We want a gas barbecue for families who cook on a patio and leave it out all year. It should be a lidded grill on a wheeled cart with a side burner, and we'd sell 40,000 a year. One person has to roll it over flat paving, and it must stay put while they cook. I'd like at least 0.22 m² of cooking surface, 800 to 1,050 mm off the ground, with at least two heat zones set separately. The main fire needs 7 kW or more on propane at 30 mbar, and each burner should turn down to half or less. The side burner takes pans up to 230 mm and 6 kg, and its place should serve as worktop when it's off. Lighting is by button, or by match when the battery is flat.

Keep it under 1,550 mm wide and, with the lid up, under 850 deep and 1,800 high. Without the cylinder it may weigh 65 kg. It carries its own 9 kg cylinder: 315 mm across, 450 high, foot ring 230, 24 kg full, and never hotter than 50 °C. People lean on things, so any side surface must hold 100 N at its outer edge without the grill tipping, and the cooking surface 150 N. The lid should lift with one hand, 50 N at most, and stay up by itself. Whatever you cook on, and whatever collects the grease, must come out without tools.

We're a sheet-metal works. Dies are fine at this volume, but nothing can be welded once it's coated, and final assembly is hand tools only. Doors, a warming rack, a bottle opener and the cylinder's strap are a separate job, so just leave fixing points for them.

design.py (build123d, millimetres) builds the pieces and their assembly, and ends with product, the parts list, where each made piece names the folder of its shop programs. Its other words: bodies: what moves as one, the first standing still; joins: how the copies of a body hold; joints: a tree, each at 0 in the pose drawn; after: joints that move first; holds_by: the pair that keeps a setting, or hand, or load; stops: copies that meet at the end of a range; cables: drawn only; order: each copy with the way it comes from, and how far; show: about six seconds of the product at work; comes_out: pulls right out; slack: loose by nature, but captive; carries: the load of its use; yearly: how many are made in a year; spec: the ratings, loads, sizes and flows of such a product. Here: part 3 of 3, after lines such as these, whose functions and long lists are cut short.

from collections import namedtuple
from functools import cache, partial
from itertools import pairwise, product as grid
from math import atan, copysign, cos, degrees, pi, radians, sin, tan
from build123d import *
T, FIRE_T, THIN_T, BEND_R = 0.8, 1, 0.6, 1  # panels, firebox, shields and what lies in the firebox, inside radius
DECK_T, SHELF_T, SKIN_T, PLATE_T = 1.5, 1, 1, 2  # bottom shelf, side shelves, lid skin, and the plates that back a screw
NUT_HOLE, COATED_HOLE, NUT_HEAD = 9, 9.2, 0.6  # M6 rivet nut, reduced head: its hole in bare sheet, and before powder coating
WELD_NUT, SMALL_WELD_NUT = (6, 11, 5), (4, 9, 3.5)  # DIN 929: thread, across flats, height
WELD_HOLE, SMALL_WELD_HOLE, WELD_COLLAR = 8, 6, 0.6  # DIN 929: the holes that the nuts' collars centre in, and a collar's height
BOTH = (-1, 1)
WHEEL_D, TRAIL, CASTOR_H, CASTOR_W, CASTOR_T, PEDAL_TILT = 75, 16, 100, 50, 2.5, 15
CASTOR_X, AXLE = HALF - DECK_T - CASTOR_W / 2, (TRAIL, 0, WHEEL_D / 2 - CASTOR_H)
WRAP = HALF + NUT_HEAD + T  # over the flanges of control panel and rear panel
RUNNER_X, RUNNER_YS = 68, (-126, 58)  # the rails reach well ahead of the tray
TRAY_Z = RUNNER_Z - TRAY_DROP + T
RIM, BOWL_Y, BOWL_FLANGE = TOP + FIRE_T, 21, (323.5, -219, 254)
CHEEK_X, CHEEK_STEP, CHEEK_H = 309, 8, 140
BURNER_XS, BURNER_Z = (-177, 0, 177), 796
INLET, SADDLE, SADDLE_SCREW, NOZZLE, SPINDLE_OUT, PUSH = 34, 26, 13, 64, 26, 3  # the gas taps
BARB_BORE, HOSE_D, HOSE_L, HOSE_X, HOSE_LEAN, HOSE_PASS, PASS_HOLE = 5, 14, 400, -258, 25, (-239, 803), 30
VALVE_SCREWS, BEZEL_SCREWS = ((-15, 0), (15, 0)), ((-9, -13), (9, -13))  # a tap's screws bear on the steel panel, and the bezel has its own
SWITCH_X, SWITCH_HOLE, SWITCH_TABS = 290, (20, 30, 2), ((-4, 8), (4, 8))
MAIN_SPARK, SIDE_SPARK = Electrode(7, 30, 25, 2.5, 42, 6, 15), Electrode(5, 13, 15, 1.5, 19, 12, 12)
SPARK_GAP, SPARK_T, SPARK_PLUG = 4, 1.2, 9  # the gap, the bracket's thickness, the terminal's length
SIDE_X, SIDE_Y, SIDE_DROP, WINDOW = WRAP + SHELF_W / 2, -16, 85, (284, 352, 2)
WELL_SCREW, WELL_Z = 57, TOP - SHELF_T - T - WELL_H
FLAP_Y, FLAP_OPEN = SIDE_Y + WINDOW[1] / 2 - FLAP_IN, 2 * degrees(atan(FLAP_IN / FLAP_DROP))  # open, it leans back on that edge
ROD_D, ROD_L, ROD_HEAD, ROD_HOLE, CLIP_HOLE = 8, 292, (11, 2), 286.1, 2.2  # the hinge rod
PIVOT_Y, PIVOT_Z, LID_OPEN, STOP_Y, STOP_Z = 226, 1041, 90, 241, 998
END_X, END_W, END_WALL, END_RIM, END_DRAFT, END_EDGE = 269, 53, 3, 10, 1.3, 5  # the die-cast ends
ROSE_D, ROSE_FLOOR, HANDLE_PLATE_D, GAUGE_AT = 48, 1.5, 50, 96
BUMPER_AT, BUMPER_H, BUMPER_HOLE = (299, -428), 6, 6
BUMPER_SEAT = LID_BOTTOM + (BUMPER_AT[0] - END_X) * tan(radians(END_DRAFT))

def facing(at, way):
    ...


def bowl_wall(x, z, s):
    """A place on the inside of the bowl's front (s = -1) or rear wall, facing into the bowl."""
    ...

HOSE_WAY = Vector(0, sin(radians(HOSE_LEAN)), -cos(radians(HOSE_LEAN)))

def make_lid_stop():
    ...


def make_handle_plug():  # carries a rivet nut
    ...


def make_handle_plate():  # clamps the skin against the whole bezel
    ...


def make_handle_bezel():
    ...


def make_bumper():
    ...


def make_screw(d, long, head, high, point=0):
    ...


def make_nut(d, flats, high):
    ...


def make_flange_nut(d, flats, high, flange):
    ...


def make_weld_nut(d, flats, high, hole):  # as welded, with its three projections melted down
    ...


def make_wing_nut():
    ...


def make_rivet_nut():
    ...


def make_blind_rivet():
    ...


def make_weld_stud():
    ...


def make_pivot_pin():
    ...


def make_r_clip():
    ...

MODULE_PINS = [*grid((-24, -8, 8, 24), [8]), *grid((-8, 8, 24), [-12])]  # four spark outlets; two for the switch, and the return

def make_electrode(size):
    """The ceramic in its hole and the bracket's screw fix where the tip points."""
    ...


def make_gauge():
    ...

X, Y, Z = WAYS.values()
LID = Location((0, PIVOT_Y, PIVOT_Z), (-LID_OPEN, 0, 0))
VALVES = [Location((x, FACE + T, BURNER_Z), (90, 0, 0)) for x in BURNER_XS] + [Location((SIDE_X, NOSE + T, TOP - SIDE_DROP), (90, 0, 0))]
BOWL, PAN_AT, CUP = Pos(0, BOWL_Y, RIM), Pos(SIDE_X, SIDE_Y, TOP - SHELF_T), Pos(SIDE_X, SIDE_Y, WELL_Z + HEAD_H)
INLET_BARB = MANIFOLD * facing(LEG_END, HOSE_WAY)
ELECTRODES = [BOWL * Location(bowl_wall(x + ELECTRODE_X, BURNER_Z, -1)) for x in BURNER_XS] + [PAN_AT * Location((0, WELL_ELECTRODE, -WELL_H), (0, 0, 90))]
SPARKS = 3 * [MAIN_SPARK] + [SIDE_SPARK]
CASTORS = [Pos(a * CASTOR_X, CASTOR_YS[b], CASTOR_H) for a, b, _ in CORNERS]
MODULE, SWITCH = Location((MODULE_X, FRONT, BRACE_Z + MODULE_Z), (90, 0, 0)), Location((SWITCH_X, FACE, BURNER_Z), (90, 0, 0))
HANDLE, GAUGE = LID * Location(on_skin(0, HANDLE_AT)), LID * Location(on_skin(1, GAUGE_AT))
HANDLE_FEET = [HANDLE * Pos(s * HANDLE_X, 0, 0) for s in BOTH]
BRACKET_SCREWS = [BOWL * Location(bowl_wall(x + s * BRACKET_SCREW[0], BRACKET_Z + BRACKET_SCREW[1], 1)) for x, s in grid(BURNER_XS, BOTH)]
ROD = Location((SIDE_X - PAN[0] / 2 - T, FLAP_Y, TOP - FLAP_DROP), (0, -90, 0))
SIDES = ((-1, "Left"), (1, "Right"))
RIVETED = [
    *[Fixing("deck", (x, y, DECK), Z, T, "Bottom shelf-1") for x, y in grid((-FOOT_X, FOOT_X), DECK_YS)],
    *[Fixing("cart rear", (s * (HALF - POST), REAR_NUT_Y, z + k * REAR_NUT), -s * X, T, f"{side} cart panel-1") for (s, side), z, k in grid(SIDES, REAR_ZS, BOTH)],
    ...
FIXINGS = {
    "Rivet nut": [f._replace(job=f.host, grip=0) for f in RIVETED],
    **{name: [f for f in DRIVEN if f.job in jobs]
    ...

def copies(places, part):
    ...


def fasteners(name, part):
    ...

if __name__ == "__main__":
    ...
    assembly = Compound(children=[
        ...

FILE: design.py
        *copies([at * Pos(0, 0, ROSE_FLOOR + NUT_HEAD) for at in HANDLE_FEET], make_handle_plug()),  # Handle plug
        *copies(HANDLE_FEET, make_handle_bezel()),  # Handle bezel
        *copies([at * Pos(0, 0, -SKIN_T - PLATE_T) for at in HANDLE_FEET], make_handle_plate()),  # Handle plate
        GAUGE * make_gauge(),  # Gauge-1

        GAUGE * Location((0, 0, -SKIN_T), (180, 0, 0)) * make_nut(10, 16, 5),  # Gauge nut-1
        *copies([LID * facing((s * BUMPER_AT[0], BUMPER_AT[1], BUMPER_SEAT), -Z) for s in BOTH], make_bumper()),  # Bumper
        *copies([facing((s * (CHEEK_X + FIRE_T), STOP_Y, STOP_Z), s * X) for s in BOTH], make_lid_stop()),  # Lid stop

        *copies([Location((s * (END_X + END_W - 2), PIVOT_Y, PIVOT_Z), (0, 90 * s, 90)) for s in BOTH], make_pivot_pin()),  # Pivot pin
        *copies([Location(Plane((s * (END_X + END_W - 14.5), PIVOT_Y, PIVOT_Z), x_dir=-Z, z_dir=-X)) for s in BOTH] + [Location(Plane(ROD.position + ROD_HOLE * X, x_dir=Y, z_dir=-X))], make_r_clip()),  # R-clip
        *copies(ELECTRODES[:3], make_electrode(MAIN_SPARK)),  # Electrode
        ELECTRODES[3] * make_electrode(SIDE_SPARK),  # Side electrode-1
        *fasteners("Weld nut", make_weld_nut(*WELD_NUT, WELD_HOLE)),  # Weld nut
        *fasteners("Small weld nut", make_weld_nut(*SMALL_WELD_NUT, SMALL_WELD_HOLE)),  # Small weld nut
        *fasteners("Rivet nut", make_rivet_nut()),  # Rivet nut
        *fasteners("Screw", make_screw(6, 16, 12, 4.6)),  # Screw
        *fasteners("Long screw", make_screw(6, 20, 12, 4.6)),  # Long screw
        *fasteners("Brace screw", make_screw(6, 40, 12, 4.6)),  # Brace screw
        *fasteners("Castor bolt", make_screw(6, 60, 12, 4.6)),  # Castor bolt
        *fasteners("Nut", make_flange_nut(6, 10, 6, 14.2)),  # Nut
        *fasteners("Tapping screw", make_screw(4.2, 9.5, 8, 3.5, point=3.4)),  # Tapping screw
        *fasteners("Small screw", make_screw(4, 10, 8, 3.1)),  # Small screw
        *fasteners("Small nut", make_flange_nut(4, 7, 4.6, 10)),  # Small nut
        *fasteners("Chain nut", make_nut(4, 7, 3.2)),  # Chain nut
        *fasteners("Wing nut", make_wing_nut()),  # Wing nut
        *fasteners("Blind rivet", make_blind_rivet()),  # Blind rivet
        *fasteners("Weld stud", make_weld_stud()),  # Weld stud
    ])


# How it goes together, moves and is used

def named(name, *numbers):
    return [f"{name}-{k}" for k in numbers]


def put(names, way=None, travel=60, *further):
    step = {"put": [names] if isinstance(names, str) else list(names)}
    if further:
        return [step | {"path": [tuple(Vector(way) * travel), *map(tuple, further)]}]
    return [step | {"from": tuple(way), "travel": travel} if way else step]


def each(names, way, travel=60):
    return [step for name in names for step in put(name, way, travel)]


def group(name, steps, way=None, travel=60):
    return [{"group": name, "steps": steps}, *put("@" + name, way, travel)]


def drive(name, job, travel=18, inward=0, aside=0, up=0):
    """Steps that fit one job's fasteners: those that come the same way go in together. From behind a flange they then move inward (x), aside (y) and up."""
    ways = {}
    for k, f in enumerate(FIXINGS[name], 1):
        if f.job == job:
            further = [move for move in ((-copysign(inward, Vector(f.at).X), 0, 0), (0, -copysign(aside, Vector(f.at).Y), 0), (0, 0, up)) if any(move)]
            ways.setdefault((tuple(round(v, 5) for v in f.way), *further), []).append(f"{name}-{k}")
    return [step for (way, *further), names in ways.items() for step in put(names, way, travel, *further)]


def with_nuts(host, way, travel, first=()):
    return group(host[:-2].lower(), [*put(host), *first, *drive("Rivet nut", host, 15)], way, travel)


def spacer(k):
    """A post's spacer is slid in from behind."""
    return put(f"Post spacer-{k}", Y, 20, (28 if k < 3 else -28) * X)


def burner(k):
    """A burner goes in from above, mouth first, and its tail is lowered on the brace."""
    tilt = 22
    turn = {"at": (BOWL * Location(bowl_wall(BURNER_XS[k - 1], BURNER_Z, -1))).position, "axis": X, "angle": tilt}
    aside = {"group": f"burner {k}", "steps": put(f"Burner-{k}") + put(f"Venturi-{k}", -Y, 80)}
    return [aside, put(f"@burner {k}", Y.rotate(Axis.X, tilt), 45, 200 * Z)[0] | {"turn": turn}]


def laid_in(name, how):
    return [{"put": [name], "in_place": how}]


def unit(name, parts, k):
    return [f"{name} {part}-{k}" for part in parts]


def out(place):
    return Plane(place).z_dir


def thread(male, d, pitch, start, end):
    return {"male": male, "d": d, "pitch": pitch, "from": start, "to": end}


def bought(name, material, finish, grams, *threads):
    return {"bought": name, "material": material, "finish": finish, "grams": grams} | ({"threads": threads} if threads else {})


def lead(start, leaves, end, arrives, *between, d=3, finish="white silicone"):
    return {"d": d, "finish": finish, "through": [["frame", tuple(at), tuple(way)] for at, way in ((start, leaves), *between, (end, arrives))]}


CASTOR_UNITS = [(name, k) for name in ("Locking castor", "Castor") for k in (1, 2)]
VALVE_UNITS = [("Valve", 1), ("Valve", 2), ("Valve", 3), ("Side valve", 1)]
CASTOR_PARTS, VALVE_PARTS = {"Locking castor": ("head", "fork", "wheel", "pedal"), "Castor": ("head", "fork", "wheel")}, ("body", "plug", "spindle")
TRIVET_BARS = named("Trivet bar", 1, 2, 3, 4) + named("Trivet end bar", 1, 2)
KNOB_STEPS = [group(f"knob {n}", put(f"Knob-{n}") + put(f"Knob clip-{n}", Y), -Y) for n in (1, 2, 3, 4)]

CART_STEPS = [
    *put("Bottom shelf-1"), *put(named("Castor socket", 1, 2, 3, 4), -Z), *drive("Rivet nut", "Bottom shelf-1"),
    *[step for name, k in CASTOR_UNITS for step in put(unit(name, CASTOR_PARTS[name], k), -Z)],
    *drive("Castor bolt", "castors", 62), *drive("Nut", "castors", 9, inward=100, up=-100),
    *each(["Upper tank support-1", "Lower tank support-1"], -Z, 140), *drive("Small screw", "supports"), *drive("Small nut", "supports"),
    *with_nuts("Left cart panel-1", Z, 20, spacer(1)), *with_nuts("Right cart panel-1", Z, 20, spacer(3)), *drive("Screw", "deck", inward=100),
    *each(named("Cart rear panel", 1, 2), Y), *drive("Screw", "cart rear"), *put("Grommet-1", -X),
    *drive("Small screw", "chain"), *drive("Chain nut", "chain post"), *put("Chain-1", -X, 200), *drive("Chain nut", "chain"), *put("Match holder-1", Z, 6.5, -8 * Y, -100 * X)]
FIREBOX_STEPS = [
    *put("Firebox bowl-1"), *drive("Small weld nut", "electrodes"), *put(named("Firebox rail", 1, 2), -Z, 30), *drive("Weld nut", "firebox"),
    *put("Firebox wall-1", Z), *put("Left cheek-1", -X), *put("Right cheek-1", X),
    *put("Lid stop-1", -X), *put("Lid stop-2", X), *drive("Nut", "stops"),
    *[step for k in (1, 2, 3) for step in group(f"brace {k}", put(f"Burner brace-{k}") + drive("Small weld nut", f"brace {k}"), -Y)], *drive("Small screw", "braces"), *drive("Small nut", "braces")]
CONTROL_STEPS = [
    *group("gas rail", [
        *put("Manifold-1"), *put("Hose barb-1", HOSE_WAY), *put("Hose barb-2", X), *put(named("Saddle seal", 1, 2, 3), Z),
        *[step for name, k in VALVE_UNITS[:3] for step in put(unit(name, VALVE_PARTS, k), Z)], *put(named("Saddle clamp", 1, 2, 3), -Z), *drive("Small screw", "saddles"),
        *put(named("Jet", 1, 2, 3), Y)]),
    *with_nuts("Control panel-1", -Y, 120, [*put(named("Nut plate", 1, 3), Y, 30, -30 * Z, 100 * Y), *put("Hose grommet-1", X)]),
    *drive("Small screw", "valves"),
    # On the bench the hoses are pushed on their barbs and leak tested; the clips are slid on first and pinched last
    *laid_in("Side hose-1", "threaded"), *laid_in("Supply hose-1", "threaded"), *put("Regulator-1", HOSE_WAY), *[step for k in (1, 2, 3) for step in laid_in(f"Hose clip-{k}", "threaded")],
    *put(named("Knob bezel", 1, 2, 3), -Y), *drive("Small screw", "bezels"), *sum(KNOB_STEPS[:3], []),
    *put(["Igniter switch-1", "Igniter button-1"], -Y)]
HEAD_STEPS = [
    *FIREBOX_STEPS, *put(named("Electrode", 1, 2, 3), out(ELECTRODES[0]), 40), *drive("Small screw", "electrodes"),
    *burner(1), *burner(2), *burner(3), *put("Carry-over-1", Z, 300), *drive("Small screw", "burners"), *put("Panel shield-1", -Y, 110),
    *with_nuts("Left head side-1", -X, 60, spacer(2)), *with_nuts("Right head side-1", X, 60, spacer(4)), *drive("Screw", "firebox"),
    *put("Heat shield-1", Y, 380), *drive("Blind rivet", "shields"),
    *put(["Left tray rail-1", "Right tray rail-1"], -Z), *drive("Blind rivet", "tray rails"),
    *with_nuts("Head rear panel-1", Y, 60, put(named("Nut plate", 2, 4), -Y)), *group("controls", CONTROL_STEPS, -Y, 120), *drive("Screw", "panels")]
BRACE_STEPS = [
    *put("Door brace-1"), *drive("Rivet nut", "Door brace-1"), *put(named("Door magnet", 1, 2), -Y),
    *put("Spark module-1", Y), *drive("Tapping screw", "module"), *put("Cell-1", -Y), *put("Cell cap-1", -Y)]
SIDE_STEPS = [
    *put("Burner shelf-1"), *put("Shelf plate-3", X, 5, 40 * Y, -100 * Z), *put("Shelf plate-4", X, 5, -40 * Y, -100 * Z), *put(named("Shelf plate", 5, 6), -X, 40, -100 * Z),
    *drive("Weld stud", "pan"), *put(named("Tool peg", 1, 2), X), *drive("Nut", "pegs"),
    *group("pan", [
        *put("Drip pan-1"), *put("Side electrode-1", Z), *drive("Small screw", "side electrode"), *drive("Small nut", "side electrode"),
        *group("side burner", [*put("Burner cup-1"), *put("Burner strap-1", -Z), *put("Side burner tube-1", -Z), *put("Burner cap-1", Z), *put("Venturi-4", -Y, 80)], -Z),
        *drive("Small screw", "side burner"), *drive("Wing nut", "side burner"), *put("Spill dish-1", Z),
        *group("trivet", [*put("Trivet leg-1"), *put(TRIVET_BARS, Z), *put("Trivet leg-2", -Z)], Z),
        *put("Side lid-1", Z), *put("Hinge rod-1", -X, ROD_L + 10), *put("R-clip-3", -Y, 25)], -Z, 100),
    *drive("Nut", "pan"),
    *group("side valve", [*put(unit("Side valve", VALVE_PARTS, 1)), *put("Jet-4", Y)], -Y, 100),
    *put("Fascia-1", -Y), *drive("Small screw", "fascia"), *drive("Small nut", "fascia", 12, aside=45, up=-100),
    *drive("Small screw", "side valve"), *put("Knob bezel-4", -Y), *drive("Small screw", "side bezel"), *KNOB_STEPS[3]]
LID_STEPS = [
    *put("Lid skin-1"), *put("Left lid end-1", -X), *put("Right lid end-1", X), *drive("Tapping screw", "lid ends"), *put(named("Bumper", 1, 2), -Y),
    *put(named("Handle bezel", 1, 2), out(HANDLE)),
    *group("handle", [*put("Handle-1"), *put(named("Handle plug", 1, 2), -out(HANDLE)), *drive("Rivet nut", "Handle plug-1"), *drive("Rivet nut", "Handle plug-2")], out(HANDLE)),
    *put(named("Handle plate", 1, 2), -out(HANDLE)), *drive("Long screw", "handle", 24),
    *put("Gauge-1", out(GAUGE)), *put("Gauge nut-1", -out(GAUGE))]

# COATED is powder coated; ENAMELLED and the grates are vitreous enamelled; the finishes say paint
COATED, ENAMELLED, STAINLESS = ("steel DC01", "#55595e paint"), ("steel DC01", "#3a3d41 paint"), ("stainless steel 430", "stainless steel")
MADE = {
    COATED: ["Bottom shelf", "Castor socket", "Upper tank support", "Lower tank support", "Left cart panel", "Right cart panel", "Cart rear panel", "Door brace",
             "Left head side", "Right head side", "Head rear panel", "Left tray rail", "Right tray rail", "Left shelf", "Burner shelf", "Shelf plate", "Fascia"],
    ENAMELLED: ["Firebox bowl", "Left cheek", "Right cheek", "Firebox wall", "Firebox rail", "Drip pan", "Grease tray"],
    STAINLESS: ["Control panel", "Side lid", "Lid skin", "Emitter", "Burner brace", "Carry-over", "Handle plate"],
    ("stainless steel 304", "stainless steel"): ["Burner", "Burner cup", "Burner cap", "Burner strap", "Side burner tube", "Handle", "Handle plug", "Trivet leg", "Trivet bar", "Trivet end bar", "Spill dish", "Hinge rod", "Match holder"],
    ("galvanised steel DX51D", "zinc steel"): ["Heat shield", "Panel shield", "Nut plate"],
    ("mild steel S235", "zinc steel"): ["Manifold"],
    ("mild steel S235", COATED[1]): ["Post spacer"],
    ("cold-heading steel C10C", "zinc steel"): ["Tool peg", "Lid stop"],
    ("brass C360", "brass"): ["Hose barb"],
    ("cast iron", "#101012 paint"): ["Grate"],
    ("aluminium A380", "#55595e paint"): ["Left lid end", "Right lid end"],
    ("aluminium A380", "aluminium"): ["Handle bezel", "Venturi"],
    ("PA6-GF30", "#9a9da1 plastic"): ["Knob"],
    ("PA6-GF30", "black plastic"): ["Knob bezel"],
    ("PP", "black plastic"): ["Grommet"],
    ("silicone", "black rubber"): ["Bumper"]}
VALVE_THREADS = [thread(False, 4, 0.7, (*at, 0), (*at, -4)) for at in VALVE_SCREWS + BEZEL_SCREWS] + [thread(False, 6, 0.75, (0, 0, -NOZZLE), (0, 0, 6 - NOZZLE))]
SADDLE_THREADS = [thread(False, 4, 0.7, (0, 1 - SADDLE, s * SADDLE_SCREW - INLET), (0, 11 - SADDLE, s * SADDLE_SCREW - INLET)) for s in BOTH]
MAIN_TAP, SIDE_TAP = "barbecue gas tap with saddle for 16 mm tube, spindle 6, 3 kW", "barbecue gas tap with tail for 8 mm hose, spindle 6, 3 kW"
CASTOR_NAMES = {"Locking castor": "swivel castor 75 x 25 with webbed U-bracket and pedal that locks wheel and swivel, 60 kg", "Castor": "swivel castor 75 x 25 with webbed U-bracket, 60 kg"}
BOUGHT = {
    **{f"{name} {part}": bought(sold, *rest) for name, sold in CASTOR_NAMES.items()
       for part, rest in zip(CASTOR_PARTS[name], [("zinc steel", "zinc steel", 220), ("zinc steel", "zinc steel", 135), ("PP", "black plastic", 80), ("zinc steel", "zinc steel", 25)])},
    **{f"{name} {part}": bought(sold, *rest) for name, sold, threads in (("Valve", MAIN_TAP, VALVE_THREADS + SADDLE_THREADS), ("Side valve", SIDE_TAP, VALVE_THREADS))
       for part, *rest in (("body", "brass", "brass", 150, *threads), ("plug", "brass", "brass", 20), ("spindle", "steel", "zinc steel", 7))},
    "Jet": bought("gas jet M6x0.75, 0.85 mm", "brass", "brass", 1.6, thread(True, 6, 0.75, (0, 0, -4.5), (0, 0, 0))),
    "Saddle clamp": bought("gas tap saddle clamp for 16 mm tube", "zinc steel", "zinc steel", 10),
    "Saddle seal": bought("gas tap saddle gasket for 16 mm tube", "rubber FKM", "black rubber", 0.3),
    "Supply hose": bought("LPG hose 8 x 14, 400 long", "rubber NBR", "black rubber", 55) | {"tube": HOSE_D},
    "Side hose": bought("LPG hose 8 x 14, 290 long", "rubber NBR", "black rubber", 40) | {"tube": HOSE_D},
    "Hose grommet": bought("push-in silicone grommet for a 30 mm hole, bore 24, 1 mm panel", "silicone", "black rubber", 3.5) | {"flexible": True},
    "Knob clip": bought("knob spring clip for 6 mm spindle with flat, barbed", "stainless spring steel 301", "stainless steel", 0.33) | {"flexible": True},
    "Hose clip": bought("ear hose clip 14 mm", "stainless steel", "stainless steel", 2),
    "Regulator": bought("LPG regulator 30 mbar, 1.5 kg/h, tail for 8 mm hose", "zinc", "zinc steel", 220),
    "Spark module": bought("spark generator 1.5 V 0.2 W, four outlets, for one AA cell", "PBT-GF30", "black plastic", 90, thread(False, 18, 1, (0, 0, -T), (0, 0, -6))),
    "Cell cap": bought("cell cap M18x1 with contact", "PBT-GF30", "black plastic", 4, thread(True, 18, 1, (0, 0, -T), (0, 0, -6))),
    "Igniter switch": bought("snap-in push switch 20 x 30, momentary, 1 A", "PA6", "black plastic", 8),
    "Igniter button": bought("snap-in push switch 20 x 30, momentary, 1 A", "PA6", "#9a9da1 plastic", 3),
    "Electrode": bought("bracket spark electrode, ceramic 7 x 55, M4 screw", "alumina ceramic", "white glazed ceramic", 13.5),
    "Side electrode": bought("bracket spark electrode, ceramic 5 x 28, M4 screw", "alumina ceramic", "white glazed ceramic", 6),
    "Gauge": bought("bimetal lid thermometer 74, 400 C, with bezel, M10x1", "stainless steel", "stainless steel", 70, thread(True, 10, 1, (0, 0, 0), (0, 0, -9))),
    "Door magnet": bought("snap-in magnetic catch 50 x 14, 3 kg", "PA6", "black plastic", 22),
    "Chain": bought("link chain DIN5685-A 2 x 12, 6 links, zinc-plated", "zinc steel", "zinc steel", 5),
    "Pivot pin": bought("clevis pin ISO2341 B 8 x 16, 2 mm cross hole, stainless", "stainless steel", "stainless steel", 10),
    "R-clip": bought("R-clip 2 mm, for 8 to 10 mm pin, DIN11024, stainless A2", "stainless spring steel 301", "stainless steel", 2.4) | {"flexible": True},
    "Rivet nut": bought("blind rivet nut M6, reduced head, sheet 0.5-3, steel", "zinc steel", "zinc steel", 3.4, thread(False, 6, 1, (0, 0, -7.4), (0, 0, -13.9))),
    "Blind rivet": bought("stainless steel blind rivet 4 x 6, dome, grip 1 to 2.5", "stainless steel", "stainless steel", 1.1) | {"set": True},
    "Weld stud": bought("weld stud M6 x 10, ISO 13918 PT, steel 4.8, copper plated", "mild steel S235", "copper plated steel", 2.1, thread(True, 6, 1, (0, 0, 1.5), (0, 0, 10))),
    "Nut": bought("serrated flange nut M6, stainless A2, DIN 6923", "stainless steel", "stainless steel", 3.8, thread(False, 6, 1, (0, 0, 0), (0, 0, 6))),
    **{name: bought(f"hexagon weld nut M{d}, stainless A2, DIN 929", "stainless steel", "stainless steel", grams, thread(False, d, pitch, (0, 0, 0), (0, 0, high)))
       for name, (d, _, high), pitch, grams in (("Weld nut", WELD_NUT, 1, 3), ("Small weld nut", SMALL_WELD_NUT, 0.7, 1.5))},
    "Small nut": bought("serrated flange nut M4, stainless A2", "stainless steel", "stainless steel", 1.5, thread(False, 4, 0.7, (0, 0, 0), (0, 0, 4.6))),
    **{name: {"bought": size, "material": "stainless steel", "finish": "stainless steel"} for name, size in {
        "Long screw": "ISO7045 M6x20", "Small screw": "ISO7045 M4x10", "Tapping screw": "TAPPING 4.2x9.5", "Wing nut": "DIN315 M4", "Gauge nut": "ISO4035 M10x1"}.items()},
    **{name: {"bought": size} for name, size in {"Screw": "ISO7045 M6x16", "Brace screw": "ISO7045 M6x40", "Castor bolt": "ISO7045 M6x60", "Chain nut": "ISO4032 M4", "Cell": "CELL AA"}.items()}}

HOT = {  # at full flame, with the lid shut
    450: [*named("Burner", 1, 2, 3), "Carry-over-1", "Burner cap-1"],
    400: named("Emitter", 1, 2, 3) + TRIVET_BARS,
    300: named("Grate", 1, 2, 3) + named("Burner brace", 1, 2, 3),
    250: ["Firebox bowl-1", "Firebox wall-1", "Left cheek-1", "Right cheek-1"],
    200: ["Lid skin-1", "Left lid end-1", "Right lid end-1", "Spill dish-1"],
    120: ["Drip pan-1"],
    80: ["Burner shelf-1"]}
LID_COPIES = [name for step in LID_STEPS for inner in step.get("steps", [step]) for name in inner["put"] if name[0] != "@"]
TERMINALS = [(MODULE * Pos(*at, -T - 66)).position for at in MODULE_PINS]
ELECTRODE_TAILS = [(at * Pos(0, 0, -size.down - SPARK_PLUG)).position for at, size in zip(ELECTRODES, SPARKS)]
RETURN_ENDS = [(BRACKET_SCREWS[-1] * Pos(0, -4, -FIRE_T - 1)).position, (SIDE_X - WELL_SCREW - 4, SIDE_Y, WELL_Z - FIRE_T - 1)]  # ring terminals on screws that clamp bare burner metal

product = {
    "name": "Gas barbecue grill with cart and side burner",
    "yearly": 40000,
    "pieces": {name: {"folder": name.lower().replace(" ", "_").replace("-", "_"), "material": material, "finish": finish} for (material, finish), names in MADE.items() for name in names} | BOUGHT,
    "bodies": {
        "frame": ["Bottom shelf-1"], "lid": LID_COPIES, "side lid": ["Side lid-1"], "rod": ["Hinge rod-1", "R-clip-3"], "tray": ["Grease tray-1"], "button": ["Igniter button-1"],
        **{f"{part} {n}": [f"{name} {part}-{k}"] for n, (name, k) in enumerate(CASTOR_UNITS, 1) for part in CASTOR_PARTS[name][1:]},
        **{f"plug {n}": [f"{name} plug-{k}"] for n, (name, k) in enumerate(VALVE_UNITS, 1)},
        **{f"knob {n}": [f"{name} spindle-{k}", f"Knob-{n}", f"Knob clip-{n}"] for n, (name, k) in enumerate(VALVE_UNITS, 1)}},

    "joins": [
        # Spot, projection, stud and cross-wire welds
        *[[f"{name}-{k}", f.host, "weld"] for name in ("Weld nut", "Small weld nut") for k, f in enumerate(FIXINGS[name], 1)],
        *[[f"Post spacer-{k}", f"{side} {panel}-1", "weld"] for k, ((_, side), panel) in enumerate(grid(SIDES, ("cart panel", "head side")), 1)],
        *[[name, "Bottom shelf-1", "weld"] for name in named("Castor socket", 1, 2, 3, 4)],
        *[[f"Shelf plate-{k}", "Left shelf-1" if k < 3 else "Burner shelf-1", "weld"] for k in range(1, 7)],
        *[[name, "Firebox bowl-1", "weld"] for name in named("Firebox rail", 1, 2)],
        *[[f"{side} cheek-1", "Firebox wall-1", "weld"] for _, side in SIDES],
        *[[name, "Burner shelf-1", "weld"] for name in named("Weld stud", 1, 2, 3, 4)],
        *[[bar, leg, "weld"] for bar, leg in grid(TRIVET_BARS, named("Trivet leg", 1, 2))],
        # TIG seams, and the torch-brazed barbs
        *[[name, "Firebox bowl-1", "weld"] for name in ("Left cheek-1", "Right cheek-1", "Firebox wall-1")],
        *[[name, "Burner cup-1", "weld"] for name in ("Burner cap-1", "Burner strap-1", "Side burner tube-1")],
        *[[name, "Handle-1", "weld"] for name in named("Handle plug", 1, 2)],
        *[[name, "Manifold-1", "solder"] for name in named("Hose barb", 1, 2)],
        # Rivet nuts, clips, hoses, and what snaps in or lies loose
        *[[f"Rivet nut-{k}", f.host, "crimp"] for k, f in enumerate(RIVETED, 1)],
        *[[f"Rivet nut-{k}", f"Nut plate-{1 + 2 * (f.at[0] > 0) + (f.at[1] > 0)}", "crimp"] for k, f in enumerate(RIVETED, 1) if f.job == "shelves"],
        *[[f"Venturi-{k}", name, "crimp"] for k, name in enumerate(named("Burner", 1, 2, 3) + ["Side burner tube-1"], 1)],
        *[[f"Knob clip-{n}", *grip] for n, (name, k) in enumerate(VALVE_UNITS, 1) for grip in ((f"Knob-{n}", "press"), (f"{name} spindle-{k}", "clamp"))],
        *[[f"Bumper-{k}", f"{side} lid end-1", "snap"] for k, (_, side) in enumerate(SIDES, 1)],
        *[[f"Hose clip-{k}", hose, "clamp"] for k, hose in enumerate(2 * ["Supply hose-1"] + 2 * ["Side hose-1"], 1)],
        ["Supply hose-1", "Hose barb-1", "press"], ["Supply hose-1", "Regulator-1", "press"], ["Side hose-1", "Hose barb-2", "press"], ["Side hose-1", "Side valve body-1", "press"],
        ["Grommet-1", "Left cart panel-1", "snap"], *[[name, "Control panel-1", "snap"] for name in ("Igniter switch-1", "Hose grommet-1")], *[[name, "Door brace-1", "snap"] for name in named("Door magnet", 1, 2)],
        *[[f"R-clip-{k}", pin, "clamp"] for k, pin in enumerate(("Pivot pin-1", "Pivot pin-2", "Hinge rod-1"), 1)], ["Match holder-1", "Chain-1", "rests"],
        *[[f"Emitter-{k}", "Firebox bowl-1", "rests"] for k in (1, 2, 3)], *[[f"Grate-{k}", f"Emitter-{k}", "rests"] for k in (1, 2, 3)],
        *[[name, "Drip pan-1", "rests"] for name in named("Trivet leg", 1, 2) + ["Spill dish-1"]]],

    "joints": [
        {"name": "lid", "type": "hinge", "on": "frame", "moves": "lid", "at": LID.position, "axis": X, "range": [0, LID_OPEN]},
        {"name": "side lid", "type": "hinge", "on": "frame", "moves": "side lid", "at": ROD.position, "axis": -X, "range": [0, FLAP_OPEN]},
        {"name": "rod", "type": "hinge", "on": "frame", "moves": "rod", "at": ROD.position, "axis": X, "slack": True},  # floats in its holes, between head and clip
        {"name": "tray", "type": "slide", "on": "frame", "moves": "tray", "at": (0, BOWL_Y, TRAY_Z), "axis": -Y, "range": [0, RUNNER_YS[1] - RUNNER_YS[0]], "comes_out": True},
        {"name": "ignite", "type": "slide", "on": "frame", "moves": "button", "at": SWITCH.position, "axis": Y, "range": [0, 2]},
        *[{"name": f"gas {n}", "type": "hinge", "on": "frame", "moves": f"plug {n}", "at": at.position, "axis": -Y, "range": [0, 180], "after": {f"push {n}": PUSH}, "holds_by": unit(name, VALVE_PARTS[:2], k)}
          for n, (at, (name, k)) in enumerate(zip(VALVES, VALVE_UNITS), 1)],
        *[{"name": f"push {n}", "type": "slide", "on": f"plug {n}", "moves": f"knob {n}", "at": at.position, "axis": Y, "range": [0, PUSH]} for n, at in enumerate(VALVES, 1)],
        *[{"name": f"swivel {n}", "type": "hinge", "on": "frame", "moves": f"fork {n}", "at": at.position, "axis": Z} for n, at in enumerate(CASTORS, 1)],
        *[{"name": f"roll {n}", "type": "hinge", "on": f"fork {n}", "moves": f"wheel {n}", "at": at.position + AXLE, "axis": Y} for n, at in enumerate(CASTORS, 1)],
        *[{"name": f"brake {n}", "type": "hinge", "on": f"fork {n}", "moves": f"pedal {n}", "at": at.position + AXLE, "axis": Y, "range": [0, 2 * PEDAL_TILT], "holds_by": unit("Locking castor", ("pedal", "fork"), n)}
          for n, at in enumerate(CASTORS[:2], 1)]],
    "stops": [
        {"joint": "lid", "at": 0, "between": ["Left lid end-1", "Lid stop-1"]}, {"joint": "lid", "at": LID_OPEN, "between": ["Bumper-1", "Firebox bowl-1"]},
        {"joint": "side lid", "at": 0, "between": ["Side lid-1", "Drip pan-1"]}, {"joint": "side lid", "at": FLAP_OPEN, "between": ["Side lid-1", "Burner shelf-1"]},
        {"joint": "tray", "at": 0, "between": ["Grease tray-1", "Left tray rail-1"]}],
    "cables": [  # a lead to each electrode; two to the switch; and, as enamel and paint insulate, a bare braid back from the main burners and one from the side burner
        *[lead(start, Y, end, Y, ((start.X, -145, 720), -Y), ((start.X + 20 * way, -200, 732), way * X), ((end.X - 15 * way, -205, 745), way * X), ((end.X, -214, 778), Z))
          for start, end, way in zip(TERMINALS, ELECTRODE_TAILS, (-1, -1, 1))],
        lead(TERMINALS[3], Y, ELECTRODE_TAILS[3], Z, ((TERMINALS[3].X + 15, -145, 720), -Y), ((250, -205, 738), X - Y + Z), ((272, -212, 785), Z), ((298, -233, 811), 2 * X - Y), ((WRAP, HOSE_PASS[0] + 4, HOSE_PASS[1] + 8), X), ((350, -228, 827), X + Y + Z), ((420, -120, 835), X + Y)),
        *[lead(start, Y, (SWITCH * Pos(*tab, -20)).position, -Y, ((start.X + 50, -135, 700), X + Z), ((270, -205, 740), Z - Y), ((SWITCH_X + tab[0], -215, 800), Z - Y), d=2, finish="black rubber")
          for start, tab in zip(TERMINALS[4:], SWITCH_TABS)],
        lead(TERMINALS[6], Y, RETURN_ENDS[0], Z, ((TERMINALS[6].X, 200, 700), Y), ((TERMINALS[6].X, 237, 730), Z), d=2, finish="copper"),
        lead(TERMINALS[6], Y, RETURN_ENDS[1], X, ((225, -140, 712), Z - 2 * Y), ((245, -210, 738), X - Y + Z), ((265, -214, 785), Z), ((298, -237, 812), 2 * X - Y), ((WRAP, HOSE_PASS[0], HOSE_PASS[1] + 10), X), ((347, -231, 831), X + Y + Z), ((400, -100, 845), Y), d=2, finish="copper")],
    "order": [
        *CART_STEPS, *group("head", HEAD_STEPS, Z, 450), *drive("Screw", "head", inward=40, up=-150),
        *group("brace", BRACE_STEPS, -Y, 100), *drive("Brace screw", "brace", 42),
        *group("left shelf", [*put("Left shelf-1"), *put("Shelf plate-1", -X, 5, 40 * Y, -100 * Z), *put("Shelf plate-2", -X, 5, -40 * Y, -100 * Z)], -X),
        *group("side shelf", SIDE_STEPS, X), *drive("Long screw", "shelves", 24, aside=30, up=-130),
        *laid_in("Hose clip-4", "threaded"),  # pinched in the open, under the shelf
        *each(named("Emitter", 1, 2, 3) + named("Grate", 1, 2, 3), Z, 40), *put("Grease tray-1", -Y, 340),
        *group("lid", LID_STEPS, Z + Y, 150), *put("Pivot pin-1", -X), *put("Pivot pin-2", X), *put(named("R-clip", 1, 2), Z, 25)],
    "show": [
        {"move": {f"push {n}": PUSH for n in (1, 2, 3, 4)}, "seconds": 0.4}, {"move": {"side lid": FLAP_OPEN}, "seconds": 1},
        {"move": {f"gas {n}": 90 for n in (1, 2, 3, 4)}, "seconds": 1}, {"move": {"ignite": 2}, "seconds": 0.3},
        {"move": {"ignite": 0} | {f"push {n}": 0 for n in (1, 2, 3, 4)}, "seconds": 0.3}, {"move": {"lid": LID_OPEN}, "seconds": 1.6}, {"move": {"lid": 0}, "seconds": 1.4}],
    "carries": [{"on": named("Grate", 1, 2, 3), "newtons": 150}, {"on": ["Left shelf-1"], "newtons": 100}, {"on": ["Burner shelf-1"], "newtons": 100}, {"on": ["Upper tank support-1"], "newtons": 240}],
    "spec": {
        "size": [1390, 730, 1590], "grams": 56600, "volts": 1.5,
        "hot": {name: celsius for celsius, names in HOT.items() for name in names},
        "flows": [{"of": "propane gas", "bar": 0.03, "in": (INLET_BARB * Pos(0, 0, HOSE_L + 90)).position, "out": (at * Pos(0, 0, 8 - NOZZLE)).position, "bore": 3,
                   "open": {f"gas {n}": 90}, "shut": {f"gas {n}": 0}} for n, at in enumerate(VALVES, 1)],
        "loads": [{"in": "Manifold-1", "bar": 0.15}, {"joint": "lid", "newtons": 60}, {"on": "Handle-1", "newtons": 100}, {"on": "Tool peg-1", "newtons": 20}]},
}
